We are a steel fabrication shop that makes grain-handling equipment and sells it from a catalogue to grain depots and flour mills. They want to sample trucks without climbing on the load, so we need a column-mounted sampling arm with two suction probes.

1. Take two cores at once, up to 2 kg through each probe, and push each probe into the grain with 600 N.
2. Reach every radius from 0.8 m to 3.0 m from the column's centre, over a swing of at least 160 degrees.
3. Pass over loads heaped to 3.1 m above the foundation, and sample down to a truck floor at 1.4 m. A probe that meets the floor must stop without harm.
4. Move to a point up to 90 degrees away, put both probes to full depth and withdraw them within 45 s, not counting the pause for suction.
5. Stay below 8.5 m at all times; many yards have lamps and wires above that.
6. Stand on a foundation top 400 mm square, with M16 bonded anchors. Weigh no more than 750 kg.
7. Work outdoors in rain, dust and wind up to 15 m/s. A stronger gust may move the arm but not break it. Raised probes must stay up when power fails.
8. Run on 380 V three-phase, with motor ratings adding up to 6 kW at most. The control cabinet is a separate order.
9. Everything that carries the grain sample must suit food. Each sample must drop into a tray 180 mm high that stands on the ground.
10. We plan 120 a year, at a works cost of 11,000 euros or less.
11. There is no money for dies, moulds or patterns. Our largest lathe swings 600 mm over a length of 1 m.

---

**What the yard asks of the arm**

1. **Load cases.** Carriage and probes come to about 99 kg. At the end of travel, 3.14 m out, they give 99 × 9.81 × 3.14 = 3.0 kN·m. The two rails add 1.1 kN·m, and I allow 1.2 kN·m for upper rail, tip post, tray and hoses. I design for 5.3 kN·m of overturning, 600 N upward on a probe tip, and side wind. Drawing both probes out at the drives' 750 N limit adds 2 × 750 × 3.14 = 4.7 kN·m; anchors, rails and tip joint have yet to be worked out for that.

2. **A slewing jib, not a gantry.** A gantry needs a second foundation across the lane. A jib needs one column and covers a half circle. A counterweight 1 m behind the axis would need 5,300 / 9.81 = 540 kg, which breaks the mass limit, so the column takes the moment.

**A column that leans little**

3. **Two square tubes.** The column is 220 × 6 up to 2,150 mm and 180 × 6 above. With the jib over a corner the upper tube sees 5.3 × 10⁶ / 167,000 = 32 MPa, so stiffness governs: the column leans about 2.5 mrad, or 8 mm at the outer probe. The 350 mm base plate has twelve M16 anchors, the most loaded at about 6 kN in the same pose.

4. **A separate slewing joint.** The column is too long for the lathe. The bearing housing is therefore its own weldment, finished after welding and bolted on by a flange. It holds taper roller bearings 30218 and 30216 with seats 285 mm apart; 5.3 kN·m loads each with at most 18.6 kN. A bought slewing ring would combine bearing and gear, but I expect it to cost well above two catalogue bearings. The spindle's 50 mm bore passes the cables.

**A long jib that carries a rolling load**

5. **Two round rails and a tie.** Each rail is a 70 × 6 stainless tube. On their own they would sag about 32 mm under the carriage at its outer end. A 40 mm square tube 550 mm higher, joined to them by a stiff tip post, keeps the tip from turning and cuts that sag to roughly a quarter. The tie also carries the carriage's cables.

6. **Keeper rollers.** One probe pushing with 600 N turns the carriage about its far wheels with 600 × 0.337 = 202 N·m. Its weight resists with 971 × 0.125 = 121 N·m. Rollers 1 mm under the rails hold it down.

**Pushing a thin tube 2.5 m deep**

7. **Probe.** The outer tube is 32 × 1.5 mm with a 22 × 1 mm core inside. Extended 2,530 mm below its guide, and taken as clamped there, the outer tube alone buckles at about 1.2 kN. A 25 × 1.5 tube would buckle at 570 N, below the required push.

8. **Rollers, not a rack.** A rack needs teeth along 2.5 m of probe, where dust and grain collect, and it cannot slip when the tip meets a floor. A telescoping mast adds mass at the jib's end. Two driven polyurethane rollers grip the smooth tube against two idle ones. The 8.5 m ceiling leaves room for a one-piece 3.4 m probe.

9. **Pinch.** A spring of 79 N/mm, compressed 22 mm, gives 1.7 kN. Through the crank arm it becomes 1.7 × 352 / 225 = 2.7 kN on the probe. A push of 600 N then needs a friction of 0.22, and the 750 N limit needs 0.28.

**Force and speed on each axis**

10. **Slew.** At 15 m/s, wind on about 1.1 m² at a mean radius of 2.5 m gives roughly 141 × 1.5 × 1.1 × 2.5 = 580 N·m. The 0.55 kW gearmotor gives 230 N·m, and 68:17 teeth raise that to about 870 N·m after losses, at 6 degrees a second. Its torque limiter slips at 300 N·m, or 1,200 N·m on the jib, so a gust turns the arm instead of breaking teeth.

11. **Travel.** A 0.25 kW motor with a 30:1 worm gearbox gives 20 / 0.0386 = 518 N at the chain, at 187 mm/s. Rolling and wind need about 110 N; hose and cable drag comes on top.

12. **Lifts.** A push of 600 N needs 600 × 0.042 × 25 / 30 = 21 N·m from a gearbox rated at 34 N·m. Speed is 255 mm/s. A spring-applied brake holds the probe without power. A pickup on an idle roller reads true depth; if it stands still while the motor runs, the lift stops.

**Air, grain and cables**

13. **One blower for each probe.** A shared blower would draw through whichever probe is clear and starve the blocked one. Each bought blower is 2.2 kW. I estimate 56 m³/h, which is 22 m/s in a 30 mm hose.

14. **Cyclones on the column.** Each holds about 5.1 litres below its filter skirt; 2 kg of wheat needs 2.7, and 2 kg of oats about 4. A shell 80 mm shorter, over a discharge tube 80 mm longer, would hold 80 × (30,200 − 3,400) mm² = 2.1 litres less, too little for oats. The gate's pivot screw, its lowest point, is 209 mm above the ground.

15. **No slip rings.** The swing is 180 degrees, so cables simply twist in the spindle. A drag chain of 100 mm radius feeds the carriage. Hoses run through a ring on the mast, with slack above each probe.

**Making it without dies**

- Frames: sawn tube and laser- or plasma-cut plate in S235, welded and painted. S355 goes into housing, spindle, stop post and tip post. Plates that must be true carry 1 mm to face off after welding.
- Lift side plates: laser cut, with all seats bored in one set-up, which fixes the gear centres.
- Gears: hobbed. Pinions and roller gears are C45, induction hardened.
- Wheels, keeper rollers and gates: acetal, turned or laser cut, since moulds are ruled out.
- Grain path: stainless tube, sheet and bar, with bought food-grade hose and an acetal gate. Only the cone is spun, over a plain mandrel.
- Bought: gearmotors, blowers, bearings, chain, sensors, connectors, hoses and filters.

**Putting it together and keeping it running**

1. Weld and paint the frames; finish housing and spindle.
2. Build the slewing joint on the bench, then bolt it to the column.
3. Bolt on the head, then fit travel drive and rails.
4. Run the carriage, with its lift units built in, on from the tip.
5. Fit upper rail, tip post and chain; tension the chain by its screw.
6. Close the covers, insert the probes from above, screw on their tips and set the springs.
7. Fit cyclones and blowers, lay hoses, plug in the cables and test the limits.

For a tyre change the probe is drawn out first, then the end cap and outer side plate come off. Cyclone lids and filters come out by wing screws.

**Check against the brief**

- Two cores of 2 kg: volume met, 5.1 litres against 2.7 for wheat and about 4 for oats, whose level stays about 35 mm under the filter skirt; suction to be tested.
- 600 N push: met by the drive; grip on a wet probe, and the tube's stability between soft tyres at full depth, to be tested.
- Radius 0.8 to 3.0 m: met, 0.63 to 3.35 m between the two probes. Swing: met, 180 degrees.
- Load height 3.1 m: met; with the probes raised the camera under the tip hangs lowest over the load, at 3.47 m. How low the slack hoses hang with the probes down: to be tested. Floor at 1.4 m: met, tips reach 1.20 m. Stopping on the floor: to be tested.
- 45 s: met, 15 + 10 + 10 = 35 s plus starts and stops; travel, at most 12.3 s, runs during the slew.
- Below 8.5 m: met, 7.7 m at the top of the hose.
- Foundation: met in size, 350 mm; the outer anchors stand 55 mm from the concrete's edge, so their hold is to be tested. Mass: estimated at 700 kg, too near the 750 kg limit to count as met until the first arm is weighed.
- Wind of 15 m/s: met by the slew drive, 580 of 870 N·m. A stronger gust can swing the jib onto its stop post, drawn for 10 kN; that blow has to be worked out. Rain and dust: to be tested. Probes held without power: met; each weighs about 10 kg with grain and hose, or 98 N, against 4 × 40 / 0.035 = 4.6 kN at the brake, and needs a friction of 0.04.
- 380 V: met. Motor ratings: met, 5.94 kW.
- Food contact: steel and hose suit it; gate, gasket and filter still need certificates. Tray: met, 209 mm.
- No dies: met. Lathe: met, the housing swings 480 mm and the spindle is 559 mm long. 120 a year: shop hours to be worked out.
- Cost: not costed; the parts list must be priced against 11,000 euros before release. Catalogue bearings, cut-and-welded frames and two like lift units serve it.

Still open: a 4 m truck needs a plinth of about 0.6 m, which raises the lowest tip to 1.8 m, too high for a 1.4 m floor; the buyer must say whether such trucks come. After the torque limiter slips, the jib must find its place again at a limit switch. The travel drive has no brake; unless a sum shows that its worm holds the carriage in wind, it needs a brake motor.

design.py (build123d, millimetres) builds the pieces and their assembly, and ends with product, the parts list, where each made piece names the folder of its shop programs. Its other words: bodies: what moves as one, the first standing still; joins: how the copies of a body hold; joints: a tree, each at 0 in the pose drawn; stops: copies that meet at the end of a range; couples: gears, screws, belts and cables; followers: pushed along until they touch; springs: their two ends; cables: drawn only; order: each copy with the way it comes from, and how far; show: about six seconds of the product at work; stands: false if it is held, hung or bolted down; mounted: what a wall, door or bench holds; yearly: how many are made in a year; spec: the ratings, loads, sizes and flows of such a product; drives: what moves each axis; tools: tool points with their payload. Part 1 of 5:

FILE: design.py
"""Column-mounted twin-probe grain sampler: a slewing jib, a carriage that runs along it, and two suction probes."""

import math
from collections import namedtuple

from build123d import *


# ---------------------------------------------------------------- sizes

X, Y, Z = Vector(1, 0, 0), Vector(0, 1, 0), Vector(0, 0, 1)
SHEET, STRIP, THIN, PLATE, THICK, FLANGE_T = 1.5, 3, 4, 6, 12, 15  # stock thicknesses
EDGE = 0.5  # lead-in on turned pieces
PRESS = 0.03  # interference of pressed shafts
CLEAR = {4: 4.5, 5: 5.5, 6: 6.6, 8: 9, 10: 11, 12: 13.5, 16: 17.5}  # clearance holes
PITCH = {4: 0.7, 5: 0.8, 6: 1, 8: 1.25, 10: 1.5, 12: 1.75, 16: 2}
GLAND_PITCH = 1.5
SINK = 2.24  # ISO 10642 head, in thread diameters
SKIM = 1  # faced off a plate after welding
FACED_T = FLANGE_T - SKIM
Connector = namedtuple("Connector", "thread d length")
POWER, SIGNAL = Connector(23, 26, 66), Connector(12, 15, 48)  # M23 and M12 round connectors; length: from the socket's foot to the plug's end
SOCKET_OUT, PLUG_GRIP = 14, 8

# column
BASE_W, BASE_T, BASE_HOLE, ANCHOR_HOLE = 350, 20, 100, 20
ANCHOR_OUT, ANCHOR_IN = 145, 48
ANCHORS = [(s * a, t * b) for a, b in ((ANCHOR_OUT, ANCHOR_OUT), (ANCHOR_OUT, ANCHOR_IN), (ANCHOR_IN, ANCHOR_OUT)) for s in (1, -1) for t in (1, -1)]
GUSSET_T, GUSSET_AT, GUSSET_H, GUSSET_REACH = 8, 80, 110, 60
LOWER_W, UPPER_W = 220, 180
COLUMN_WALL = 6
DECK_Z, SHOULDER_H, DECK_HOLE = 2150, 125, 150
SHOULDER_RUN = (LOWER_W - UPPER_W) / 2 - PLATE
COLUMN_TOP = 3010  # between the two lower flanges
FLANGE_D, FLANGE_CIRCLE, FLANGE_BOLTS = 275, 236, 8
STILE_W, STILE_WALL, RUNG_D = 20, 2, 16  # solid rungs
LADDER_X, LADDER_Y, LADDER_FOOT, LADDER_TOP = 120, 320, 1170, 3100  # the rungs stand 200 off the column
RUNGS = [3075 - 310 * k for k in range(7)]
LADDER_BRACKETS = (1400, 2730)
HOSE_D, HOSE_Y, HOSE_LANES, HOSE_SLOT, CUFF_L, CUFF_GRIP = 38, 140, (22, 65), 44, 50, 35
HOSE_ARCH, HOSE_SPAN = 540, 380  # slack over each probe, for full reach
PEG_D, PEG_WALL, PEG_L, PEGS = 32, 4, 52, ((-80, 1975), (-37, 2097))  # each hose hangs over a peg behind the column
BOX_Z, BOX_DEEP, BOX_W, BOX_H, BOX_WALL = 1010, 65, 170, 210, 3
BOX_SCREWS = [(y, z) for y in (-60, 60) for z in (-115, 115)]
BOX_POSTS = [(s * (BOX_W / 2 - 9), t * (BOX_H / 2 - 9)) for s in (-1, 1) for t in (-1, 1)]
STOP_BUTTON_Z, SOCKET_Z, DEVICE_DEEP = 70, -26, 32  # stop button and supply socket on the box's far side
SOCKET_L, SOCKET_W, SOCKET_FOOT, SOCKET_SCREWS = 108, 35, 5, [(s * 65, t * 16) for s in (-1, 1) for t in (-1, 1)]  # panel cut-out of connector size 24 B
BOX_EARTH, PLATFORM_EARTH, CARRIAGE_EARTH, LUG_T, LUG_L = (45, 80), (-232, 254), (-130, 4060), 0.8, 17  # earth screws
DRAIN_D, COLUMN_DRAIN_D, RAIL_DRAIN_X = 6, 12, 3345
BOX_PORTS, BOX_PORT_Z, PORT_D = (-66, -36, -6, 24, 54), 945, 25  # cable holes behind the terminal box
HAND_HOLE_D, HAND_HOLE_X = 50, -50  # in the back wall, to lead the cables into these
BLOWER_GLANDS = ((-70, 675), (70, 640))
SLEW_GLANDS, SLEW_GLAND_Z = (-55, -15), 2800

# blowers, and behind each a cyclone that drops the grain out of the air
BLOWER_X, BLOWER_Z, BLOWER_FACE, BLOWER_D, BLOWER_BACK = 272, 535, -80, 320, 8
BLOWER_BOLTS = [(x, z) for x in (-107, 107) for z in (-107, 107)]
BLOWER_BOX, BLOWER_BOX_W = (90, 140), 70  # terminal box, from the axis and from the back
OUTLET_D, OUTLET_RISE, RING_SEAL_D, RING_SEAL_T = 40, 70, 58, 10
OUTLET_Z = BLOWER_Z + OUTLET_RISE
FOOT_W, FOOT_H, FOOT_SCREWS = 120, 102, [(x, z) for x in (-46, 46) for z in (-88, 88)]
FOOT_Y = BLOWER_FACE + GUSSET_T
CYCLONE_Y, SHELL_D, SHELL_T, SHELL_TOP = 55, 200, 2, 635
CONE_FOOT, CONE_H, CONE_RIM = 285, 90, 10  # its wall slopes 54 degrees, flush into the discharge tube
SHELL_FOOT = CONE_FOOT + CONE_H + CONE_RIM
RIB_FOOT = 465  # the shell reaches below the cyclone's foot, the rib does not
LID_D, LID_CIRCLE, LID_SCREWS, GASKET_T, GASKET_FITTED = 226, 232, 3, 3, 2.4
LID_Z = SHELL_TOP + PLATE + GASKET_FITTED
VALVE_THREAD = 32
FILTER_D, FILTER_L, FILTER_FLANGE, FILTER_CIRCLE, FILTER_Z = 112, 100, 170, 150, 580
SKIRT_D, SKIRT_L = 130, 80  # keeps the grain off the filter
INLET_OFFSET, INLET_Z, INLET_END, TAIL_D, ELBOW_R, ELBOW_IN, ELBOW_OUT = 75, 555, 32, 30, 60, 50, 50
STUB_D, STUB_WALL, STUB_FOOT = 70, 2, 225
GATE_D, GATE_T, GATE_ARM, GATE_BAR, GATE_HANDLE, GATE_SWING, GATE_SHOULDER, GATE_SHIM = 82, 8, 62, 28, 95, 90, 10, 1.2
GATE_STOP = (GATE_BAR / 2 + 5, -GATE_ARM - GATE_BAR / 2 - 5)  # one screw head ends both ways of the swing

# slewing joint
HOUSING_D, HOUSING_BORE, NOSE_D, HOUSING_FOOT, HOUSING_TOP = 194, 125, 164, 2875, 3235
RELIEF_D, RELIEF_L = 144, 20  # shoulder of the upper cup, with room for a puller behind it
Taper = namedtuple("Taper", "bore d width cone cup roller lean apex reach")  # as on the data sheet
UPPER_TAPER = Taper(90, 160, 32.5, 30, 26, 16.4, 14.158, -231.165, 255.526)  # 30218
LOWER_TAPER = Taper(80, 140, 28.25, 26, 22, 14.1, 14.195, -202.961, 224.28)  # 30216
TAPER_ANGLE, TAPER_ROLLERS = 15.996, 21
CUP_GRIP, CONE_GRIP = 0.04, 0.02  # N7 and k6 seats, finished after welding
SPINDLE_SHOULDER, LOWER_SEAT = 3228, 2910
UPPER_SEAT = SPINDLE_SHOULDER - UPPER_TAPER.width
SPINDLE_FOOT, SPINDLE_TOP, SPINDLE_BORE, LAND_D, NECK_D, NECK_WELD = 2858, 3417, 50, 105, 95, 8
NUT_TOP = LOWER_SEAT - LOWER_TAPER.width - SHEET
SEAL_D, SEAL_W, CAP_T, CAP_CIRCLE = 130, 12, 14, 177
NIPPLE_Z, NIPPLE_WAY = 3226, X.rotate(Axis.Z, 20)  # grease goes in between seal and upper bearing, and down through both bearings
SLEW_MODULE, SLEW_TEETH, SLEW_PINION_TEETH, SLEW_BACKLASH = 4, 68, 17, 0.3
GEAR_Z, GEAR_W, GEAR_RECESS, GEAR_RECESS_D, GEAR_CIRCLE = 3255, 35, 12, 204, 142
GEAR_TOP = GEAR_Z + GEAR_W
PINION_Z, PINION_W = 3253, 39
PINION_WAY = 25.5 * 360 / SLEW_TEETH
SLEW_CENTRES = SLEW_MODULE * (SLEW_TEETH + SLEW_PINION_TEETH) / 2
PINION_X, PINION_Y = SLEW_CENTRES * math.cos(math.radians(PINION_WAY)), SLEW_CENTRES * math.sin(math.radians(PINION_WAY))
HUB_TOP, PIPE_D, HEAD_WALL = 3405, 190, 8
SHELF_TOP, SHELF_BACK, SHELF_GUSSETS = 3118, 190, (90, 180)
SHELF_DRAINS = ((-160, 25), (-25, 160))  # they also hold it on the mill
REDUCER_FACE = SHELF_TOP - SKIM
SLEW_RANGE = 90
DOG_D, DOG_H, DOG_R, DOG_WAYS = 28, 45, 116, (-26, 206)  # they reach the switches at 90 degrees and the buffers at 95
POST_T, POST_FOOT, POST_IN, POST_OUT, POST_TOP, POST_KNEE = 25, 118, 145, 186, 3352, 3233  # behind the hub; it bears the 10 kN at which the drive slips
POST_BOLTS, POST_BUFFER = ((152, 3140), (152, 3212)), (DOG_R - 2, 3312)
SWITCH_Z, SWITCH_X, SWITCH_SCREWS, SWITCH_AHEAD, SWITCH_BEHIND = 3315, 50, (-12, 12), 62, 13
BUFFER_D, BUFFER_L, BUFFER_GIVE = 20, 15, 2
SLEW_HOOD_R, SLEW_HOOD_FOOT, SLEW_HOOD_BACK = 78.5, 3098, -85
GUARD_LEFT, GUARD_RIGHT, GUARD_FRONT, GUARD_BACK, GUARD_SKIRT, GUARD_SCREWS = -175, 85, 50, 234, 110, (150, 174)  # between the ladder and the gears

# jib
PLATFORM_W, PLATFORM_TOP, PLATFORM_HOLE = 560, 3645, 50
HEAD_FOOT, HEAD_TOP = HUB_TOP + FLANGE_T, PLATFORM_TOP - FLANGE_T
HEAD_GUSSETS, HEAD_REACH = 8, 170
MAST_W, MAST_WALL, MAST_X, MAST_Y, MAST_TOP = 60, 4, -130, 240, 4512
MAST_GAP = 2 * MAST_Y - MAST_W
BRACE_T, BRACE_W, BRACE_RISE, BRACE_RUN = 20, 44, 365, 155
TOP_BAR_Z, CRUSH_D, CRUSH_WALL = 4470, 22, 4
RING_X, RING_Z, RING_D, RING_WALL, RING_L, ARM_W, ARM_SLOPE = -315, 4585, 90, 3, 30, 25, 30
ARM_L = (MAST_X - MAST_W / 2 - RING_X) / math.cos(math.radians(ARM_SLOPE)) - RING_D / 2
TAIL_FRONT, TAIL_W, TAIL_H, TAIL_T, LID_SCREW = MAST_X - MAST_W / 2, 540, 195, THIN, 18
LID_GAP, LID_PLAY, FOAM_T, FOAM_W = 4.4, 0.25, 6, 8
SPINDLE_CABLES = ((13, -11), (6, 1), (11, 12))  # diameter and y in the platform's grommet
TAIL_DEEP = PLATFORM_W / 2 + TAIL_FRONT
CASE_W, CASE_DEEP, CASE_H, CASE_EAR, CASE_SCREW = 420, 80, 150, 4, 222  # the sealed case inside the tail box
CASE_X, TAIL_PORT_Z, TAIL_PORT_D = TAIL_FRONT - TAIL_T - 2 - CASE_DEEP / 2, 3760, 28
TAIL_PORTS = {name: (40 * k - 180, kind) for k, (name, kind) in enumerate((
    ("camera", SIGNAL), ("outer switch", SIGNAL), ("carriage signals", POWER), ("carriage power", POWER), ("power in", POWER),
    ("camera in", SIGNAL), ("signals in", POWER), ("travel motor", POWER), ("travel encoder", SIGNAL), ("inner switch", SIGNAL)))}
TAIL_LADDER_Y, TAIL_LADDER_FOOT, TAIL_LADDER_TOP, TAIL_RUNGS = 100, 3430, 4150, (3455, 3885, 4125)
RAIL_D, RAIL_Y, RAIL_ROOT, TIP_X = 70, 100, -120, 3395
RAIL_WALL, PLUG_T, PLUG_SPIGOT, RAIL_BOLT_CIRCLE = 6, 10, 30, 40
RAIL_Z = PLATFORM_TOP + RAIL_D / 2
STRAP_W, STRAP_GAP, STRAP_FOOT, STRAPS_X = 80, 0.5, 70, (-45, 238)
STRAP_BOLTS = [(x, y) for x in (-22, 22) for y in (-53, 53)]
TIE_W, TIE_WALL, TIE_CORNER, TIE_Y, TIE_Z, TIE_ROOT = 40, 4, 6, -65, 4230, MAST_X + MAST_W / 2  # the upper rail
TIE_INLETS, TIE_OUTLETS, TIE_SIDE_HOLE = (165, 210, 120), (1560, 1610), 3130  # cable holes
TRAY_FROM, TRAY_L, TRAY_BACK, TRAY_FRONT, TRAY_H = 1730, 1610, -43, -292, 20
TRAY_SCREWS = [(TRAY_FROM + 55 + 300 * k, -55) for k in range(6)]
DRAG_R, DRAG_Y, DRAG_X, DRAG_W, DRAG_H = 100, -74, 2095, 24, 32  # the drag chain lies on its side in the tray; its bend and its fixed end
DRAG_END_L, DRAG_FLOOR, DRAG_SCREWS = 30, 3, (-7, 7)
TRAY_FLOOR = TIE_Z + TIE_W / 2 + SHEET
TIP_W, TIP_T, TIP_FOOT, TIP_TOP = 278, FLANGE_T, 3632, 4260
INNER_SWITCH_X, OUTER_SWITCH_X, SWITCH_PITCH = 450, 3255, 40  # the inner one looks at the end cap, the outer one feels the towing arm

# travel drive: ISO 606 chain 08B-1
CHAIN_PITCH, CHAIN_ROLLER, CHAIN_INSIDE, CHAIN_W, CHAIN_H, CHAIN_LINKS = 12.7, 8.5, 7.8, 17, 11.8, 480
SPROCKET_TEETH, SPROCKET_T, SPROCKET_HUB, SPROCKET_L = 19, 7.2, 45, 22
SPROCKET_R = CHAIN_PITCH / 2 / math.sin(math.pi / SPROCKET_TEETH)
CHAIN_RUN = (CHAIN_LINKS - SPROCKET_TEETH) / 2 * CHAIN_PITCH
DRIVE_X, CHAIN_Y, CHAIN_Z = 513, -31, 3675
IDLER_X, IDLER_W, SLEEVE_D, SLEEVE_BORE, SLEEVE_L = DRIVE_X + CHAIN_RUN, 32, 24, 12.5, 20
LUG_Y, LUG_H = CHAIN_Y + IDLER_W / 2, 66
JACK_Y, CAMERA_X = LUG_Y + THICK + SLEEVE_L / 2, 3462
BRACKET_Y, BRACKET_FROM, BRACKET_TO, BUFFER_Y = 4, 60, 568, 50
HOOD_D, HOOD_FOOT, HOOD_TOP, HOOD_CIRCLE = 150, 3735, 3925, 80
HOOD_NOTCH, HOOD_NOTCH_H = 84, 106  # at the back, for the motor's terminal box

# carriage
CARRIAGE_X = DRIVE_X + 72 * CHAIN_PITCH
CHEEK_Y, CHEEK_X, CHEEK_FOOT, CHEEK_TOP, HORN_X = 50, 156, 3612, 3790, 245
TRAVEL_FROM, TRAVEL_TO = BRACKET_TO + THICK + BUFFER_L - BUFFER_GIVE + HORN_X, TIP_X - BUFFER_L + BUFFER_GIVE - HORN_X
CHEEK_BOLTS, RETAINER_BOLTS, RETAINER_L, RETAINER_T = (3748, 3776), (-60, 60), 180, 8
WHEEL_X, WHEEL_D, WHEEL_ROOT, WHEEL_W, AXLE_D, AXLE_L = 125, 84, 50, 64, 12, 70
WHEEL_Z, WHEEL_GROOVE = RAIL_Z + (RAIL_D + WHEEL_ROOT) / 2, RAIL_D / 2 + 0.5
WHEEL_AXLE_L = AXLE_L + 10  # its shoulder goes on into the cheek, and a nut clamps spacers and bearings
KEEPER_D, KEEPER_BORE, KEEPER_GAP = 30, AXLE_D + 0.2, 1
KEEPER_Z = PLATFORM_TOP - KEEPER_GAP - KEEPER_D / 2
CLIP_L, CLIP_SCREWS, CLIP_Y = 64, (-20, 20), 5
Ball = namedtuple("Ball", "bore d width")
WHEEL_BEARING, ROLLER_BEARING = Ball(12, 28, 8), Ball(15, 32, 9)  # 6001, 6002
BEARING_LIP, SEAT_GRIP = 5, 0.02
ROLLER_SEAT = ROLLER_BEARING.d + 0.02  # H7: the rings that stand still slide in
COVER_Y, COVER_FOOT, COVER_TOP, PANEL_X, CAP_FROM, CAP_TOP = 150, 3722, 4176, 176, 170, 4195
LINK_Z, LINK_H, LINK_SCREWS, LINK_LEDGE = 4110, 50, (-12, 12), -112
PANEL_SCREW_X, PANEL_SCREW_Z = 100, 3808
JUNCTION_W, JUNCTION_H, JUNCTION_DEEP, JUNCTION_SCREW, JUNCTION_INLETS = 140, 76, 55, 58, (-16, 16)
JUNCTION_OUTLETS = [*[(x, 39, POWER) for x in (-16, 16)], *[(x, 13, SIGNAL) for x in (-55, -33, -11, 11, 33, 55)]]
TOW_X, TOW_W, TOW_FLAG, TOW_OUT, TOW_TOP, TOW_SCREWS = 110, 40, -112, -312, 4294, [(x, -128) for x in (-11, 11)]
TOW_Y = DRAG_Y - 2 * DRAG_R

# lift unit; y across the jib
PROBE_X, PROBE_D, PROBE_WALL, CORE_D, CORE_WALL, PROBE_L = 212, 32, 1.5, 22, 1, 3400
ROLLER_D, ROLLER_W, ROLLER_ROOT, HUB_D, TYRE_GRIP, SQUEEZE = 100, 36, 84, 72, 2, 0.3
ROLLER_Y = (ROLLER_ROOT + PROBE_D) / 2
LIFT_MODULE, LIFT_PINION_TEETH, LIFT_TEETH, LIFT_GEAR_W, LIFT_BACKLASH = 2, 25, 30, 18, 0.15
LIFT_CENTRES = LIFT_MODULE * (LIFT_PINION_TEETH + LIFT_TEETH) / 2
LIFT_Z = 3875
ROLLERS_Z = (LIFT_Z - LIFT_CENTRES, LIFT_Z + LIFT_CENTRES)
INNER_FACE, OUTER_FACE, SIDE_FOOT, SIDE_TOP = CHEEK_X + THICK, 237, 3735, 4148
SIDE_GAP = OUTER_FACE - INNER_FACE
GEAR_X, SHAFT_D = INNER_FACE + 2, 20
SHAFT_KEYS = (GEAR_X + LIFT_GEAR_W / 2, PROBE_X)
KEY_W, KEY_L, KEY_DEPTH = 6, 14, 3.5  # DIN 6885
PIVOT_Z, PIN_D, SPIGOT_D, SPIGOT_L = 4100, 16, 12, 10
PINS = ((-ROLLER_Y, PIVOT_Z), (106, LIFT_Z))
CRANK_T, CRANK_W, CRANK_END, CRANK_GAP = 5, 34, 24, ROLLER_W + 2
SLINGER_D = 96
PICKUP_R, PICKUP_L, COUNT_HOLES, COUNT_D, COUNT_DEEP = 27, 50, 12, 7, 4  # the pickup counts the holes of an idle hub, so it reads the probe's true travel
BLOCK_W, BLOCK_H, BLOCKS_Z, BLOCK_SCREW, BLOCK_BORE = 70, 24, (3748, 4133), 28, 42
GUIDE_T, GUIDE_PLAY, GUIDE_FLOAT, GUIDE_SCREWS = 6, 0.6, 2.5, ((-17, -28), (-17, 28))  # the probe floats toward the driven tyres as they wear
WIPER_T, WIPER_GRIP = 2, 0.6
GUIDE_TOP = BLOCK_H + WIPER_T + GUIDE_T
SENSOR_L, SENSOR_T, SENSOR_RISE, SENSOR_GAP, SENSOR_SCREWS = 26, 8, 8, 1.8, ((-37, -9), (-37, 9))  # each trips 12 mm before its stop
CAP_SCREWS = ((0, 3790), (0, 4080), (88, 3905))
TRUNNION_W, TRUNNION_H, TRUNNION_HOLE = 20, 40, 13
SPRING_D, SPRING_WIRE, SPRING_COILS, SPRING_FITTED, SPRING_FREE = 36, 6, 6, 60, 82
ROD_L, ROD_OUT = 125, 78.5
SPRING_SEAT = -ROLLER_Y - TRUNNION_W / 2
TIPS_Z, STROKE = (3225, 3310), 2500
TIP_D, NOSE_L, HEAD_L, HEAD_D, HEAD_SOCKET = 38, 30, 90, 40, 12
TIP_THREAD, TIP_PITCH, TIP_THREAD_L, TIP_RELIEF = 30, 1, 12, 2
TIP_AIR_D, HEAD_AIR_D, HEAD_AIR_Z, SPANNER_HOLE = 10, 10, 26, 5
BLEED_D = 6.5  # two holes in the core, inside the head, bring the hose from 32 to 56 m3/h: 22 m/s at 26 kPa
COLLAR_D, COLLAR_H, COLLAR_SCREW = 54, 15, (21, 5)
TIP_HIGHEST = BLOCKS_Z[0] + BLOCK_H / 2 - GUIDE_TOP - NOSE_L
CORE_FROM, CORE_SEAT = NOSE_L + 28, CORE_D + 0.25
COLLAR_AT = BLOCKS_Z[1] - BLOCK_H / 2 + GUIDE_TOP - (TIP_HIGHEST - STROKE)

# worm gearmotors
# offset: worm to output; depth: mounting face to worm; reach: output to the motor's flange;
# tail: room under the cowl; shaft: diameter, from, to; seat: from, to; box: width, height and way of the terminal box; canopy: posts for a hood.
Gearmotor = namedtuple("Gearmotor", "ratio offset depth half wheel flange spigot circle bolts thread turn reach d length tail shaft seat key box canopy")
PINION_SEAT = (REDUCER_FACE - PINION_Z, REDUCER_FACE - PINION_Z - PINION_W + 1)
SLEW = Gearmotor(350, 63, 75, 46, 70, 130, 80, 108, 6, 10, 15, 90, 138, 275, 74, (28, 3, PINION_SEAT[1]), PINION_SEAT, 8, (80, 35, 0), 10)
TRAVEL = Gearmotor(30, 30, 29, 29, 40, 80, 50, 65, 4, 6, 45, 55, 120, 183, 44, (18, -52, 38), (BRACKET_Y - CHAIN_Y + SPROCKET_T / 2 - SPROCKET_L, 38), 6, (75, 34, -90), 12)
LIFT = Gearmotor(40, 40, 67, 36, 50, 104, 60, 87, 4, 6, 45, 60, 122, 230, 74, (18, -95, 31), (GEAR_X - CHEEK_X, 31), 6, (75, 34, 0), 0)
LIFT_REGISTER, SLEW_REGISTER = LIFT.spigot + 0.06, SLEW.spigot + 0.06
SLEW_SOCKETS = ((-24, POWER), (2, SIGNAL))
SLEW_MOTOR_X, SLEW_MOTOR_Z = PINION_X - SLEW.offset, REDUCER_FACE + SLEW.depth
SLEW_HOOD_FRONT = PINION_Y - SLEW.reach - SLEW.length - SLEW.canopy
HOOD_X, HOOD_Y = DRIVE_X - TRAVEL.offset, BRACKET_Y + TRAVEL.depth

UP = (Align.CENTER, Align.CENTER, Align.MIN)
DOWN = (Align.CENTER, Align.CENTER, Align.MAX)


# ---------------------------------------------------------------- shared features

def at(origin, z=Z, x=None):
    """A place by its origin and the ways in which its z and x point."""
    return Plane(origin, x_dir=x or (Y if abs(Vector(z).X) > 0.99 else X), z_dir=z).location


def polar(radius, angle):
    return radius * math.cos(math.radians(angle)), radius * math.sin(math.radians(angle))


def circle_of(diameter, count, start=0):
    return [polar(diameter / 2, start + 360 * k / count) for k in range(count)]


def flange_holes():
    return circle_of(FLANGE_CIRCLE, FLANGE_BOLTS, 180 / FLANGE_BOLTS)


def motor_holes(unit, x=0, y=0):
    return [(x + a, y + b) for a, b in circle_of(unit.circle, unit.bolts, unit.turn)]


def holes(points, diameter):
    """Round holes in the sketch that is open."""
    with Locations(*points):
        Circle(diameter / 2, mode=Mode.SUBTRACT)


def window(x0, x1, y0, y1, radius=12):
    with Locations(((x0 + x1) / 2, (y0 + y1) / 2)):
        RectangleRounded(x1 - x0, y1 - y0, radius, mode=Mode.SUBTRACT)


def bore(points, way, diameter, depth):
    """Holes into the part that is open, from these points along way."""
    with Locations(*[at(p, way) for p in points]):
        Cylinder(diameter / 2, depth, align=UP, mode=Mode.SUBTRACT)


def tapping_depth(size, depth):
    return depth + 3 * PITCH[size]


def tapped(points, way, size, depth):
    """Blind threads, with the tap drill's hole and point beyond them."""
    core = size - PITCH[size]
    bore(points, way, size, depth)
    bore(points, way, core, tapping_depth(size, depth))
    with Locations(*[at(Vector(p) + way * tapping_depth(size, depth), way) for p in points]):
        Cone(core / 2, 0, 0.3 * core, align=UP, mode=Mode.SUBTRACT)


def countersunk(points, way, size, depth):
    """Holes for ISO 10642 screws."""
    head = SINK * size
    bore(points, way, CLEAR[size], depth)
    with Locations(*[at(p, way) for p in points]):
        Cone(head / 2, 0, head / 2, align=UP, mode=Mode.SUBTRACT)


def lead_in(points, way, diameter):
    """Chamfers the mouths of bored holes."""
    with Locations(*[at(p, way) for p in points]):
        Cone(diameter / 2 + EDGE, diameter / 2 - EDGE, 2 * EDGE, align=UP, mode=Mode.SUBTRACT)


def half_section(*corners, edge=EDGE):
    """The section of a turned piece through (diameter, z) corners, anticlockwise; square outside corners get a lead-in."""
    ring, points = [Vector(d / 2, z) for d, z in corners], []
    for before, here, after in zip(ring[-1:] + ring, ring, ring[1:] + ring[:1]):
        come, go = here - before, after - here
        if edge and here.X > 0 and come.normalized().cross(go.normalized()).Z > 0.99 and min(come.length, go.length) > 2.5 * edge:
            points += [here - come.normalized() * edge, here + go.normalized() * edge]
        else:
            points.append(here)
    with BuildSketch(Plane.XZ) as section:
        Polygon(*[(p.X, p.Y) for p in points], align=None)
    return section.sketch


def ring_section(inside, outside, low, high, edge=EDGE):
    return half_section((inside, low), (outside, low), (outside, high), (inside, high), edge=edge)


def square_tube(width, wall, corner=None):
    corner = corner or 2 * wall
    with BuildSketch() as section:
        RectangleRounded(width, width, corner)
        RectangleRounded(width - 2 * wall, width - 2 * wall, corner - wall, mode=Mode.SUBTRACT)
    return section.sketch


def round_tube(diameter, wall):
    with BuildSketch() as section:
        Circle(diameter / 2)
        Circle(diameter / 2 - wall, mode=Mode.SUBTRACT)
    return section.sketch


def folded(thickness, *corners, radius=None):
    """The section of a bent strip through the corners of its middle line, with square bends."""
    line, sides = [Vector(c) for c in corners], []
    ways = [(b - a).normalized() for a, b in zip(line, line[1:])]
    lefts = [Vector(-w.Y, w.X) for w in ways]
    shifts = [lefts[0], *(a + b for a, b in zip(lefts, lefts[1:])), lefts[-1]]
    for side in (1, -1):
        sides.append([p + s * side * thickness / 2 for p, s in zip(line, shifts)])
    with BuildSketch() as section:
        Polygon(*[(p.X, p.Y) for p in sides[1] + sides[0][::-1]], align=None)
        for k in range(1, len(line) - 1):
            inner, outer = sides if ways[k - 1].cross(ways[k]).Z > 0 else sides[::-1]
            for corner, r in ((inner[k], radius or thickness), (outer[k], (radius or thickness) + thickness)):
                fillet(section.vertices().sort_by_distance(corner)[0], r)
    return section.sketch


def spur_outline(module, teeth, backlash):
    """Involute teeth of 20 degrees, the first along +x."""
    pitch, angle = module * teeth / 2, math.radians(20)
    base, tip, root = pitch * math.cos(angle), pitch + module, pitch - 1.25 * module
    blend = (0.3 + 2.6 / teeth) * module
    start = max(base, root + blend)

    def half(r):
        roll = math.acos(min(base / r, 1))
        return math.degrees((math.pi * module / 2 - backlash) / (2 * pitch) + math.tan(angle) - angle - math.tan(roll) + roll)

    radii, toe = (start, (start + pitch) / 2, pitch, (pitch + tip) / 2, tip), math.degrees(blend / root)
    with BuildSketch() as outline:
        with BuildLine():
            for k in range(teeth):
                way, step = 360 * k / teeth, 360 / teeth
                for side in (-1, 1):
                    flank = [polar(r, way + side * half(r)) for r in radii]
                    ThreePointArc(*flank[:3])
                    ThreePointArc(*flank[2:])
                    if start > root + blend:
                        Line(polar(root + blend, way + side * half(start)), flank[0])
                    ThreePointArc(*[polar(root + up * blend, way + side * (half(start) + out * toe)) for up, out in ((1, 0), (0.3, 0.3), (0, 1))])
                ThreePointArc(polar(tip, way - half(tip)), polar(tip, way), polar(tip, way + half(tip)))
                ThreePointArc(polar(root, way + half(start) + toe), polar(root, way + step / 2), polar(root, way + step - half(start) - toe))
        make_face()
    return outline.sketch


def keyway_top(shaft, width):
    return shaft / 2 + {6: 2.8, 8: 3.3}[width]  # DIN 6885


def hub_keyway(shaft, width, length):
    with Locations((0, 0, -1)):
        Box(keyway_top(shaft, width), width, length + 2, align=(Align.MIN, Align.CENTER, Align.MIN), mode=Mode.SUBTRACT)


def keyed_gear(module, teeth, backlash, width, shaft, key):
    with BuildPart() as gear:
        extrude(spur_outline(module, teeth, backlash), width)
        revolve(ring_section(shaft, module * (teeth + 2) + 4, 0, width), Axis.Z, mode=Mode.INTERSECT)
        hub_keyway(shaft, key, width)
    return gear.part


def round_bar(diameter):
    with BuildSketch() as section:
        Circle(diameter / 2)
    return section.sketch


def cut_length(section, length):
    with BuildPart() as length_of_stock:
        extrude(section, length)
    return length_of_stock.part


def sockets(places, kind, stand=0):
    """Threaded panel sockets, each with its key, on the bought part that is open."""
    with Locations(*places):
        Cylinder(kind.thread / 2, stand + SOCKET_OUT, align=UP)
        with Locations((0, 0, stand + SOCKET_OUT)):
            Cylinder(kind.thread / 2 - 1.5, PLUG_GRIP, align=DOWN, mode=Mode.SUBTRACT)
            with Locations((kind.thread / 2 - 1.7, 0, 0)):
                Box(1.6, 1.5, PLUG_GRIP, align=DOWN)


# ---------------------------------------------------------------- column

def make_base_plate():
    with BuildPart() as plate:
        with BuildSketch():
            RectangleRounded(BASE_W, BASE_W, 10)
            holes([(0, 0)], BASE_HOLE)  # drain
            holes(ANCHORS, ANCHOR_HOLE)
        extrude(amount=BASE_T)
    return plate.part


def make_base_gusset():
    with BuildPart() as gusset:
        with BuildSketch():
            Polygon((10, 0), (GUSSET_REACH, 0), (GUSSET_REACH, 40), (30, GUSSET_H), (0, GUSSET_H), (0, 10), align=None)
        extrude(amount=GUSSET_T)
    return gusset.part


def make_lower_column():
    face = LOWER_W / 2
    with BuildPart() as column:
        extrude(square_tube(LOWER_W, COLUMN_WALL), DECK_Z - THICK - BASE_T)
        bore([(-face, -y, BOX_Z + z - BASE_T) for y, z in (*BOX_SCREWS, BOX_EARTH)], X, 6, COLUMN_WALL)
        bore([(0, face, 20)], -Y, COLUMN_DRAIN_D, COLUMN_WALL)
        bore([(-face, y, BOX_PORT_Z - BASE_T) for y in BOX_PORTS], X, PORT_D, COLUMN_WALL)
        bore([(x, -face, z - BASE_T) for x, z in BLOWER_GLANDS], Y, 25, COLUMN_WALL)
        bore([(HAND_HOLE_X, face, BOX_PORT_Z - BASE_T)], -Y, HAND_HOLE_D, COLUMN_WALL)
    return column.part


def make_shoulder_deck():
    with BuildPart() as deck:
        with BuildSketch():
            RectangleRounded(LOWER_W, LOWER_W, 2 * COLUMN_WALL)
            holes([(0, 0)], DECK_HOLE)  # cable way
        extrude(amount=THICK)
    return deck.part


def make_shoulder_plate():
    foot, slant = UPPER_W / 2 + SHOULDER_RUN, math.hypot(SHOULDER_H, SHOULDER_RUN)
    with BuildPart() as plate:
        with BuildSketch():
            Polygon((-foot, 0), (foot, 0), (UPPER_W / 2, slant), (-UPPER_W / 2, slant), align=None)
        extrude(amount=PLATE)
    return plate.part


def make_upper_column():
    with BuildPart() as column:
        extrude(square_tube(UPPER_W, COLUMN_WALL), COLUMN_TOP - FLANGE_T - DECK_Z)
        bore([(x, UPPER_W / 2, SLEW_GLAND_Z - DECK_Z) for x in SLEW_GLANDS], -Y, 20, COLUMN_WALL)
    return column.part


def pipe_flange(inside, play=0.6, thickness=FLANGE_T):
    with BuildPart() as flange:
        with BuildSketch():
            Circle(FLANGE_D / 2)
            holes([(0, 0)], inside + play)
            holes(flange_holes(), CLEAR[12])
        extrude(amount=thickness)
    return flange.part


def make_column_flange():
    return pipe_flange(NOSE_D)


def make_housing_flange():
    """Faced with the bearing seats, after welding."""
    return pipe_flange(NOSE_D, thickness=FACED_T)


def make_ladder_stile():
    return cut_length(square_tube(STILE_W, STILE_WALL), LADDER_TOP - LADDER_FOOT)


def make_ladder_rung():
    return cut_length(round_bar(RUNG_D), 2 * LADDER_X - STILE_W)


def hose_slot(width, mode=Mode.ADD):
    SlotCenterToCenter(HOSE_LANES[1] - HOSE_LANES[0], width, mode=mode)


def ladder_bracket(column, hose_way):
    deep, wide = LADDER_Y - STILE_W / 2 - column / 2, LADDER_X + STILE_W / 2
    with BuildPart() as bracket:
        with BuildSketch():
            Polygon((12 - column / 2, 0), (column / 2 - 12, 0), (wide, deep - 25), (wide, deep), (-wide, deep), (-wide, deep - 25), align=None)
            if hose_way:
                with Locations((sum(HOSE_LANES) / 2, HOSE_Y - column / 2)):
                    hose_slot(HOSE_SLOT, Mode.SUBTRACT)
        extrude(amount=GUSSET_T)
    return bracket.part


def make_lower_ladder_bracket():
    return ladder_bracket(LOWER_W, True)


def make_upper_ladder_bracket():
    return ladder_bracket(UPPER_W, False)


def make_hose_peg():
    return cut_length(round_tube(PEG_D, PEG_WALL), PEG_L)


def make_blower_bracket():
    """The blower is screwed to its front, z = 0, and the cyclone to its back."""
    root, half = LOWER_W / 2 - BLOWER_X, BLOWER_BOLTS[-1][0] + 12
    with BuildPart() as bracket:
        with BuildSketch():
            with Locations((root, 0)):
                Rectangle(half - root, 2 * half, align=(Align.MIN, Align.CENTER))
            fillet(vertices().group_by(Axis.X)[-1], 12)
            holes([(0, OUTLET_RISE), (0, -OUTLET_RISE)], RING_SEAL_D + 3)  # left and right are the same piece
            holes(BLOWER_BOLTS, 8)
        extrude(amount=GUSSET_T)
        countersunk([(x, z, 0) for x, z in FOOT_SCREWS], Z, 6, GUSSET_T)
    return bracket.part


# ---------------------------------------------------------------- cyclones

def shell_hole(way, spread, z, diameter):
    """A hole whose wall points at the axis, as the flat blank gives it; spread is its half angle."""
    out = Y.rotate(Axis.Z, way)
    for reach in (SHELL_D / 4, SHELL_D):
        with BuildSketch(Plane(out * reach + Z * (z - SHELL_FOOT), x_dir=Z, z_dir=out), mode=Mode.PRIVATE) as outline:
            Ellipse(diameter / 2, reach * math.tan(math.radians(spread)))
        yield outline.sketch


def make_cyclone_shell():
    outer, inner = SHELL_D / 2, SHELL_D / 2 - SHELL_T
    near, far = math.degrees(math.asin((INLET_OFFSET - TAIL_D / 2 - 0.8) / outer)), math.degrees(math.asin((INLET_OFFSET + TAIL_D / 2 + 0.3) / inner))
    with BuildPart() as shell:
        extrude(round_tube(SHELL_D, SHELL_T), SHELL_TOP - SHELL_FOOT)
        Box(SHELL_D, 0.2, SHELL_TOP - SHELL_FOOT, align=(Align.MAX, Align.CENTER, Align.MIN), mode=Mode.SUBTRACT)  # welded seam
        loft(list(shell_hole(-(near + far) / 2, (far - near) / 2, INLET_Z, TAIL_D + 2)), mode=Mode.SUBTRACT)
        loft(list(shell_hole(180, math.degrees(math.asin((OUTLET_D / 2 + 0.2) / inner)), OUTLET_Z, OUTLET_D + 0.4)), mode=Mode.SUBTRACT)
    return shell.part


def cone_line():
    """The cone's inside as (radius, z)."""
    return [(STUB_D / 2 - STUB_WALL, 0), (SHELL_D / 2 - SHELL_T, CONE_H), (SHELL_D / 2 - SHELL_T, CONE_H + CONE_RIM)]


def make_cyclone_cone():
    (low, _), (high, _), (_, top) = cone_line()
    half = math.atan2(high - low, CONE_H) / 2
    lip = SHELL_T * math.tan(math.pi / 4 - half)
    with BuildPart() as cone:
        with BuildSketch(Plane.XZ):
            Polygon((low, -SHELL_T), (low + lip, -SHELL_T), (high + SHELL_T, CONE_H - SHELL_T * math.tan(half)), (high + SHELL_T, top), *cone_line()[::-1], align=None)
        revolve(axis=Axis.Z)
    return cone.part


def lid_holes():
    return circle_of(LID_CIRCLE, LID_SCREWS, 90)


def eared_plate(thickness, opening, hole):
    with BuildPart() as plate:
        with BuildSketch():
            Circle(LID_D / 2)
            with Locations(*lid_holes()):
                Circle(11)
            holes([(0, 0)], opening)
            holes(lid_holes(), hole)
        extrude(amount=thickness)
    return plate.part


def make_cyclone_flange():
    return eared_plate(PLATE, SHELL_D - 4 * SHELL_T, 6)


def make_cyclone_gasket():
    return eared_plate(GASKET_T, SHELL_D - 4 * SHELL_T, CLEAR[6])


def make_cyclone_lid():
    """Comes off by hand. It carries the relief valve, between filter and blower."""
    return eared_plate(THIN, VALVE_THREAD + 0.4, CLEAR[6])


def filter_holes():
    return circle_of(FILTER_CIRCLE, 3, 90)


def make_filter_deck():
    with BuildPart() as deck:
        with BuildSketch():
            Circle(SHELL_D / 2 - SHELL_T - 0.1)
            holes([(0, 0)], FILTER_D + 2)
            holes(filter_holes(), 6)
        extrude(amount=PLATE)
    return deck.part


def make_filter_skirt():
    return cut_length(round_tube(SKIRT_D, SHELL_T), SKIRT_L)


def make_outlet_pipe():
    return cut_length(round_tube(OUTLET_D, SHELL_T), CYCLONE_Y - FOOT_Y - SHELL_D / 2 + 6)


def make_cyclone_foot():
    with BuildPart() as foot:
        with BuildSketch():
            RectangleRounded(FOOT_W, 2 * FOOT_H, 8)
            holes([(0, OUTLET_RISE)], OUTLET_D + 0.4)
            holes(FOOT_SCREWS, 6)
        extrude(amount=PLATE)
    return foot.part


def make_cyclone_rib():
    with BuildPart() as rib:
        Box(CYCLONE_Y - SHELL_D / 2 - FOOT_Y - PLATE, OUTLET_Z - OUTLET_D - RIB_FOOT, THIN, align=(Align.MIN, Align.MIN, Align.MIN))
    return rib.part


def make_blower_seal():
    """Squeezed between blower and foot, inside the bracket."""
    return cut_length(round_tube(RING_SEAL_D, (RING_SEAL_D - OUTLET_D) / 2), RING_SEAL_T)


def make_discharge_tube():
    return cut_length(round_tube(STUB_D, STUB_WALL), CONE_FOOT - SHELL_T - STUB_FOOT)


def make_gate_seat():
    with BuildPart() as seat:
        with BuildSketch():
            Circle(GATE_D / 2)
            with Locations((-14, GATE_STOP[1] - 8)):
                RectangleRounded(GATE_STOP[0] + 22, -GATE_STOP[1], 6, align=(Align.MIN, Align.MIN))
            holes([(0, 0)], STUB_D + 0.4)
            holes([(0, -GATE_ARM), GATE_STOP], 6)
        extrude(amount=PLATE)
    return seat.part


def make_discharge_gate():
    """Swings aside by its handle to let the sample out; the vacuum draws it tight on its seat."""
    with BuildPart() as gate:
        with BuildSketch():
            Circle(GATE_D / 2)
            with Locations((0, -(GATE_ARM + GATE_HANDLE) / 2)):
                SlotOverall(GATE_ARM + GATE_HANDLE, GATE_BAR, rotation=90)
            holes([(0, -GATE_ARM)], 8.2)
        extrude(amount=GATE_T)
    return gate.part


def make_inlet_elbow():
    with BuildPart() as elbow:
        with BuildLine(Plane.XZ):
            FilletPolyline((0, 0), (0, ELBOW_IN + ELBOW_R), (ELBOW_R + ELBOW_OUT, ELBOW_IN + ELBOW_R), radius=ELBOW_R)
        sweep(round_tube(TAIL_D, SHEET))
    return elbow.part


# ---------------------------------------------------------------- slewing joint

def nipple_seat():
    return NIPPLE_WAY * HOUSING_D / 2 + Z * (NIPPLE_Z - HOUSING_FOOT)


def make_slew_housing():
    step, top = COLUMN_TOP + FACED_T - HOUSING_FOOT, HOUSING_TOP - HOUSING_FOOT
    low, high = LOWER_SEAT - HOUSING_FOOT, UPPER_SEAT - HOUSING_FOOT
    lower, upper = LOWER_TAPER.d - CUP_GRIP, UPPER_TAPER.d - CUP_GRIP
    with BuildPart() as housing:
        revolve(half_section((lower, 0), (NOSE_D, 0), (NOSE_D, step), (HOUSING_D, step), (HOUSING_D, top), (upper, top), (upper, high), (RELIEF_D, high),
                             (RELIEF_D, high - RELIEF_L), (HOUSING_BORE, high - RELIEF_L), (HOUSING_BORE, low), (lower, low), edge=1), Axis.Z)
        tapped([(x, y, top) for x, y in circle_of(CAP_CIRCLE, 4, 45)], -Z, 6, 14)
        bore([nipple_seat()], -NIPPLE_WAY, 5, 20)  # grease way
        bore([nipple_seat()], -NIPPLE_WAY, 6, 10)
    return housing.part


def make_motor_shelf():
    """The reducer's seat and register are cut after welding, and fix the gears' centres."""
    with BuildPart() as shelf:
        with BuildSketch():
            Polygon((-SHELF_BACK, -20), (0, -20), (25, 60), (25, SHELF_BACK), (-SHELF_BACK, SHELF_BACK), align=None)
            fillet(vertices().sort_by_distance((-SHELF_BACK, SHELF_BACK))[0], SHELF_BACK - PINION_Y)
            holes([(0, 0)], HOUSING_D)
            holes(SHELF_DRAINS, DRAIN_D)
            holes([(PINION_X, PINION_Y)], SLEW_REGISTER)
            holes([(PINION_X + x, PINION_Y - y) for x, y in motor_holes(SLEW)], CLEAR[SLEW.thread])
        extrude(amount=FLANGE_T)
        bore([(PINION_X, PINION_Y, FLANGE_T)], -Z, SLEW.flange + 2, SKIM)
    return shelf.part


def make_shelf_gusset():
    with BuildPart() as gusset:
        with BuildSketch():
            Polygon((0, -62), (12, -62), (90, -10), (90, 0), (10, 0), (0, -10), align=None)
        extrude(amount=GUSSET_T)
    return gusset.part


def make_seal_cap():
    spigot, floor = UPPER_TAPER.d - 0.2, CAP_T - SEAL_W
    with BuildPart() as cap:
        revolve(half_section((112, -4), (spigot, -4), (spigot, 0), (HOUSING_D, 0), (HOUSING_D, CAP_T), (SEAL_D, CAP_T), (SEAL_D, floor), (112, floor)), Axis.Z)
        bore([(x, y, 0) for x, y in circle_of(CAP_CIRCLE, 4, 45)], Z, CLEAR[6], CAP_T)
    return cap.part


def make_spindle():
    """Hollow for the cables; its foot has an M80 x 2 thread for the lock nut."""
    low, high, thread, neck = LOWER_TAPER.bore + CONE_GRIP, UPPER_TAPER.bore + CONE_GRIP, LOWER_TAPER.bore, UPPER_TAPER.bore - 4
    corners = [(SPINDLE_BORE, SPINDLE_FOOT), (thread, SPINDLE_FOOT), (thread, NUT_TOP + 1), (low, NUT_TOP + 2), (low, LOWER_SEAT + 5), (neck, LOWER_SEAT + 8), (neck, UPPER_SEAT - 8), (high, UPPER_SEAT - 2),
               (high, SPINDLE_SHOULDER), (LAND_D, SPINDLE_SHOULDER), (LAND_D, GEAR_TOP), (NECK_D, GEAR_TOP), (NECK_D, SPINDLE_TOP), (SPINDLE_BORE, SPINDLE_TOP)]
    with BuildPart() as spindle:
        revolve(half_section(*[(d, z - SPINDLE_FOOT) for d, z in corners], edge=1.5), Axis.Z)
    return spindle.part


def make_hub_disc():
    """It and the hub flange are faced with the spindle's seats, after welding."""
    with BuildPart() as disc:
        with BuildSketch():
            Circle(HOUSING_D / 2)
            holes([(0, 0)], NECK_D + 0.6)
            holes(circle_of(GEAR_CIRCLE, 6), 10)
        extrude(amount=FACED_T)
    return disc.part


def make_hub_sleeve():
    return cut_length(round_tube(PIPE_D, HEAD_WALL), HUB_TOP - GEAR_TOP - 2 * FACED_T)


def make_hub_flange():
    return pipe_flange(NECK_D, play=0.4, thickness=FACED_T)


def make_head_flange():
    """Its bore passes over the weld between spindle and hub flange."""
    return pipe_flange(NECK_D + 2 * NECK_WELD)


def make_slew_gear():
    """Its recess overhangs the seal cap as a rain skirt."""
    seat = LAND_D + 0.06
    with BuildPart() as gear:
        extrude(spur_outline(SLEW_MODULE, SLEW_TEETH, SLEW_BACKLASH), GEAR_W)
        revolve(half_section((GEAR_RECESS_D, 0), (300, 0), (300, GEAR_W), (seat, GEAR_W), (seat, GEAR_RECESS), (GEAR_RECESS_D, GEAR_RECESS)), Axis.Z, mode=Mode.INTERSECT)
        bore([(x, y, 0) for x, y in circle_of(GEAR_CIRCLE, 6)], Z, CLEAR[10], GEAR_W)
        tapped([(*polar(DOG_R, way), GEAR_W) for way in DOG_WAYS], -Z, 12, 18)
    return gear.part


def make_slew_pinion():
    return keyed_gear(SLEW_MODULE, SLEW_PINION_TEETH, SLEW_BACKLASH, PINION_W, SLEW.shaft[0], SLEW.key)


def make_grease_shield():
    with BuildPart() as shield:
        with BuildSketch():
            Circle(LOWER_TAPER.d / 2 - 1)
            holes([(0, 0)], LOWER_TAPER.bore + 0.4)
        extrude(amount=SHEET)
    return shield.part


def make_stop_dog():
    with BuildPart() as dog:
        revolve(ring_section(CLEAR[12], DOG_D, 0, DOG_H), Axis.Z)
    return dog.part


def post_holes():
    return [(y, z - SHELF_TOP) for y, z in POST_BOLTS]


def make_stop_lug():
    """Welded into the corner between housing and shelf; it stays below the gear."""
    root = math.sqrt(HOUSING_D ** 2 - POST_T ** 2) / 2
    with BuildPart() as lug:
        with BuildSketch():
            Polygon((root + 10, 0), (POST_OUT, 0), (POST_OUT, POST_KNEE - SHELF_TOP), (root, POST_KNEE - SHELF_TOP), (root, 10), align=None)
            holes(post_holes(), 12)
        extrude(amount=POST_T)
    return lug.part


def make_stop_post():
    """Bolted to the lug once the gear is in, over which it reaches."""
    top, knee, arm, reach = POST_TOP - SHELF_TOP, POST_KNEE - SHELF_TOP, GEAR_TOP + 4 - SHELF_TOP, DOG_R - 12
    with BuildPart() as post:
        with BuildSketch():
            Polygon((POST_FOOT, 0), (POST_OUT, 0), (POST_OUT, top), (reach, top), (reach, arm), (POST_IN, arm), (POST_IN, knee + 18), (POST_FOOT, knee), align=None)
            holes(post_holes(), CLEAR[12])
            holes([(POST_BUFFER[0], POST_BUFFER[1] - SHELF_TOP)], 6)
        extrude(amount=POST_T)
        tapped([(POST_OUT, SWITCH_Z + z - SHELF_TOP, POST_T / 2) for z in SWITCH_SCREWS], -X, 6, 15)
        tapped([(y, top, POST_T / 2) for y in GUARD_SCREWS], -Y, 6, 12)
    return post.part


def make_switch_plate():
    with BuildPart() as plate:
        with BuildSketch():
            RectangleRounded(2 * SWITCH_X + 32, 46, 6)
            holes([(0, z) for z in SWITCH_SCREWS], CLEAR[6])
            holes([(-SWITCH_X, 0), (SWITCH_X, 0)], 12.4)
        extrude(amount=THIN)
    return plate.part


def make_gear_guard():
    """Roofs pinion, mesh and stops, and walls them off at the back and left."""
    mid, left, back = STRIP / 2, GUARD_LEFT + STRIP / 2, GUARD_BACK - STRIP / 2
    with BuildPart() as guard:
        with BuildSketch(Plane.YZ.offset(GUARD_LEFT + 2 * STRIP + 1)):
            add(folded(STRIP, (GUARD_FRONT, mid), (back, mid), (back, -GUARD_SKIRT)))
        extrude(amount=GUARD_RIGHT - GUARD_LEFT - 2 * STRIP - 1)
        with BuildSketch(Plane.XZ.offset(-GUARD_FRONT)):
            add(folded(STRIP, (left + 20, mid), (left, mid), (left, -GUARD_SKIRT)))
        extrude(amount=GUARD_FRONT - GUARD_BACK + 2 * STRIP + 1)
        Cylinder(PIPE_D / 2 + 4, STRIP, align=UP, mode=Mode.SUBTRACT)
        bore([(0, y, 0) for y in GUARD_SCREWS], Z, CLEAR[6], STRIP)
    return guard.part


def hood_arch(radius):
    with BuildSketch() as arch:
        Rectangle(2 * radius, SLEW_MOTOR_Z - SLEW_HOOD_FOOT, align=(Align.CENTER, Align.MAX))
        Circle(radius)
    return arch.sketch


def make_slew_hood():
    length = SLEW_HOOD_BACK - SLEW_HOOD_FRONT
    with BuildPart() as hood:
        extrude(hood_arch(SLEW_HOOD_R + SHEET), length)
        extrude(hood_arch(SLEW_HOOD_R), length, mode=Mode.SUBTRACT)
    return hood.part


def make_slew_hood_end():
    with BuildPart() as end:
        extrude(hood_arch(SLEW_HOOD_R + SHEET), SHEET)
        bore([(x, y, 0) for x, y in circle_of(HOOD_CIRCLE, 4, 45)], Z, CLEAR[6], SHEET)
    return end.part


# ---------------------------------------------------------------- head and masts

def make_head_tube():
    return cut_length(round_tube(PIPE_D, HEAD_WALL), HEAD_TOP - HEAD_FOOT)


def make_head_gusset():
    high = HEAD_TOP - HEAD_FOOT
    with BuildPart() as gusset:
        with BuildSketch():
            with BuildLine():
                Polyline((14, 20), (0, 20), (0, high - 10), (10, high), (HEAD_REACH, high), (HEAD_REACH, high - 14))
                RadiusArc((14, 20), (HEAD_REACH, high - 14), 230)
            make_face()
        extrude(amount=GUSSET_T)
    return gusset.part


def strap_holes():
    return [(x + a, side * RAIL_Y + b) for x in STRAPS_X for side in (-1, 1) for a, b in STRAP_BOLTS]


def make_platform():
    with BuildPart() as platform:
        with BuildSketch():
            RectangleRounded(PLATFORM_W, PLATFORM_W, 8)
            holes([(0, 0)], PLATFORM_HOLE)  # cable way
            holes([(TAIL_FRONT - 25, y) for y in (-250, 250)], 16)  # drains of the tail box
            holes(strap_holes(), 10)
            holes([PLATFORM_EARTH, (CASE_X + 10, -CASE_SCREW), (CASE_X + 10, CASE_SCREW)], 6)
        extrude(amount=FLANGE_T)
    return platform.part


def make_mast():
    return cut_length(square_tube(MAST_W, MAST_WALL), MAST_TOP - PLATFORM_TOP)


def make_mast_cap():
    with BuildPart() as cap:
        with BuildSketch():
            RectangleRounded(MAST_W - MAST_WALL, MAST_W - MAST_WALL, 6)
            holes([(0, 0)], 4)  # vent for welding
        extrude(amount=THIN)
    return cap.part

def make_brace():
    inner = BRACE_RUN - BRACE_W
    with BuildPart() as brace:
        with BuildSketch():
            Polygon((inner, 0), (BRACE_RUN, 0), (4, BRACE_RISE - 4 * BRACE_RISE / BRACE_RUN), (0, BRACE_RISE - 4 * BRACE_RISE / BRACE_RUN), (0, inner * BRACE_RISE / BRACE_RUN), align=None)
        extrude(amount=BRACE_T)
    return brace.part


def make_cross_bar():
    with BuildPart() as bar:
        extrude(square_tube(MAST_W, MAST_WALL), MAST_GAP)
        bore([(-MAST_W / 2, 0, MAST_GAP / 2 + TIE_Y)], X, CRUSH_D + 0.25, MAST_W)
    return bar.part


def make_crush_sleeve():
    """Takes the upper rail's bolt through the cross bar"""
    return cut_length(round_tube(CRUSH_D, CRUSH_WALL), MAST_W)


def make_top_bar():
    return cut_length(square_tube(TIE_W, STRIP), MAST_GAP)


def make_hose_arm():
    with BuildPart() as arm:
        extrude(square_tube(ARM_W, STILE_WALL), ARM_L + ARM_W)
        split(bisect_by=Plane((0, 0, ARM_L), z_dir=(math.tan(math.radians(ARM_SLOPE)), 0, 1)), keep=Keep.BOTTOM)
    return arm.part


def make_hose_ring():
    return cut_length(round_tube(RING_D, RING_WALL), RING_L)


def make_mast_hook():
    return cut_length(folded(PLATE, (0, 0), (105, 0), (105, -60)), 40)


def make_tail_box_wall():
    side, deep = (TAIL_W - TAIL_T) / 2, TAIL_DEEP - TAIL_T
    with BuildPart() as wall:
        extrude(folded(TAIL_T, (deep, -side), (TAIL_T / 2, -side), (TAIL_T / 2, side), (deep, side)), TAIL_H)
        bore([(TAIL_DEEP / 2, -TAIL_W / 2, TAIL_H - LID_SCREW)], Y, 4, TAIL_W)
    return wall.part


def make_tail_box_front():
    with BuildPart() as front:
        with BuildSketch():
            Rectangle(TAIL_W, TAIL_H, align=(Align.CENTER, Align.MIN))
            holes([(y, TAIL_PORT_Z - PLATFORM_TOP) for y, _ in TAIL_PORTS.values()], TAIL_PORT_D)
        extrude(amount=TAIL_T)
    return front.part


def make_tail_box_lid():
    """Thick enough to press its two foam strips along their whole length."""
    side, roof, wide = (TAIL_W + TAIL_T) / 2 + LID_PLAY, LID_GAP + TAIL_T / 2, TAIL_DEEP - 2
    with BuildPart() as lid:
        extrude(folded(TAIL_T, (-side, -30), (-side, roof), (side, roof), (side, -30)), wide)
        bore([(-side - TAIL_T, -LID_SCREW, wide / 2)], X, CLEAR[4], 2 * (side + TAIL_T))
    return lid.part


def make_tail_stile():
    return cut_length(square_tube(STILE_W, STILE_WALL), TAIL_LADDER_TOP - TAIL_LADDER_FOOT)


def make_tail_rung():
    return cut_length(round_bar(RUNG_D), 2 * TAIL_LADDER_Y - STILE_W)


# ---------------------------------------------------------------- rails and travel drive

def make_rail_stop():
    """Closes the rail's root and takes its thrust"""
    with BuildPart() as stop:
        with BuildSketch():
            Rectangle(RAIL_D + 10, RAIL_D + 4, align=(Align.CENTER, Align.MIN))
            fillet(vertices().group_by(Axis.Y)[-1], 20)
        extrude(amount=THICK)
    return stop.part
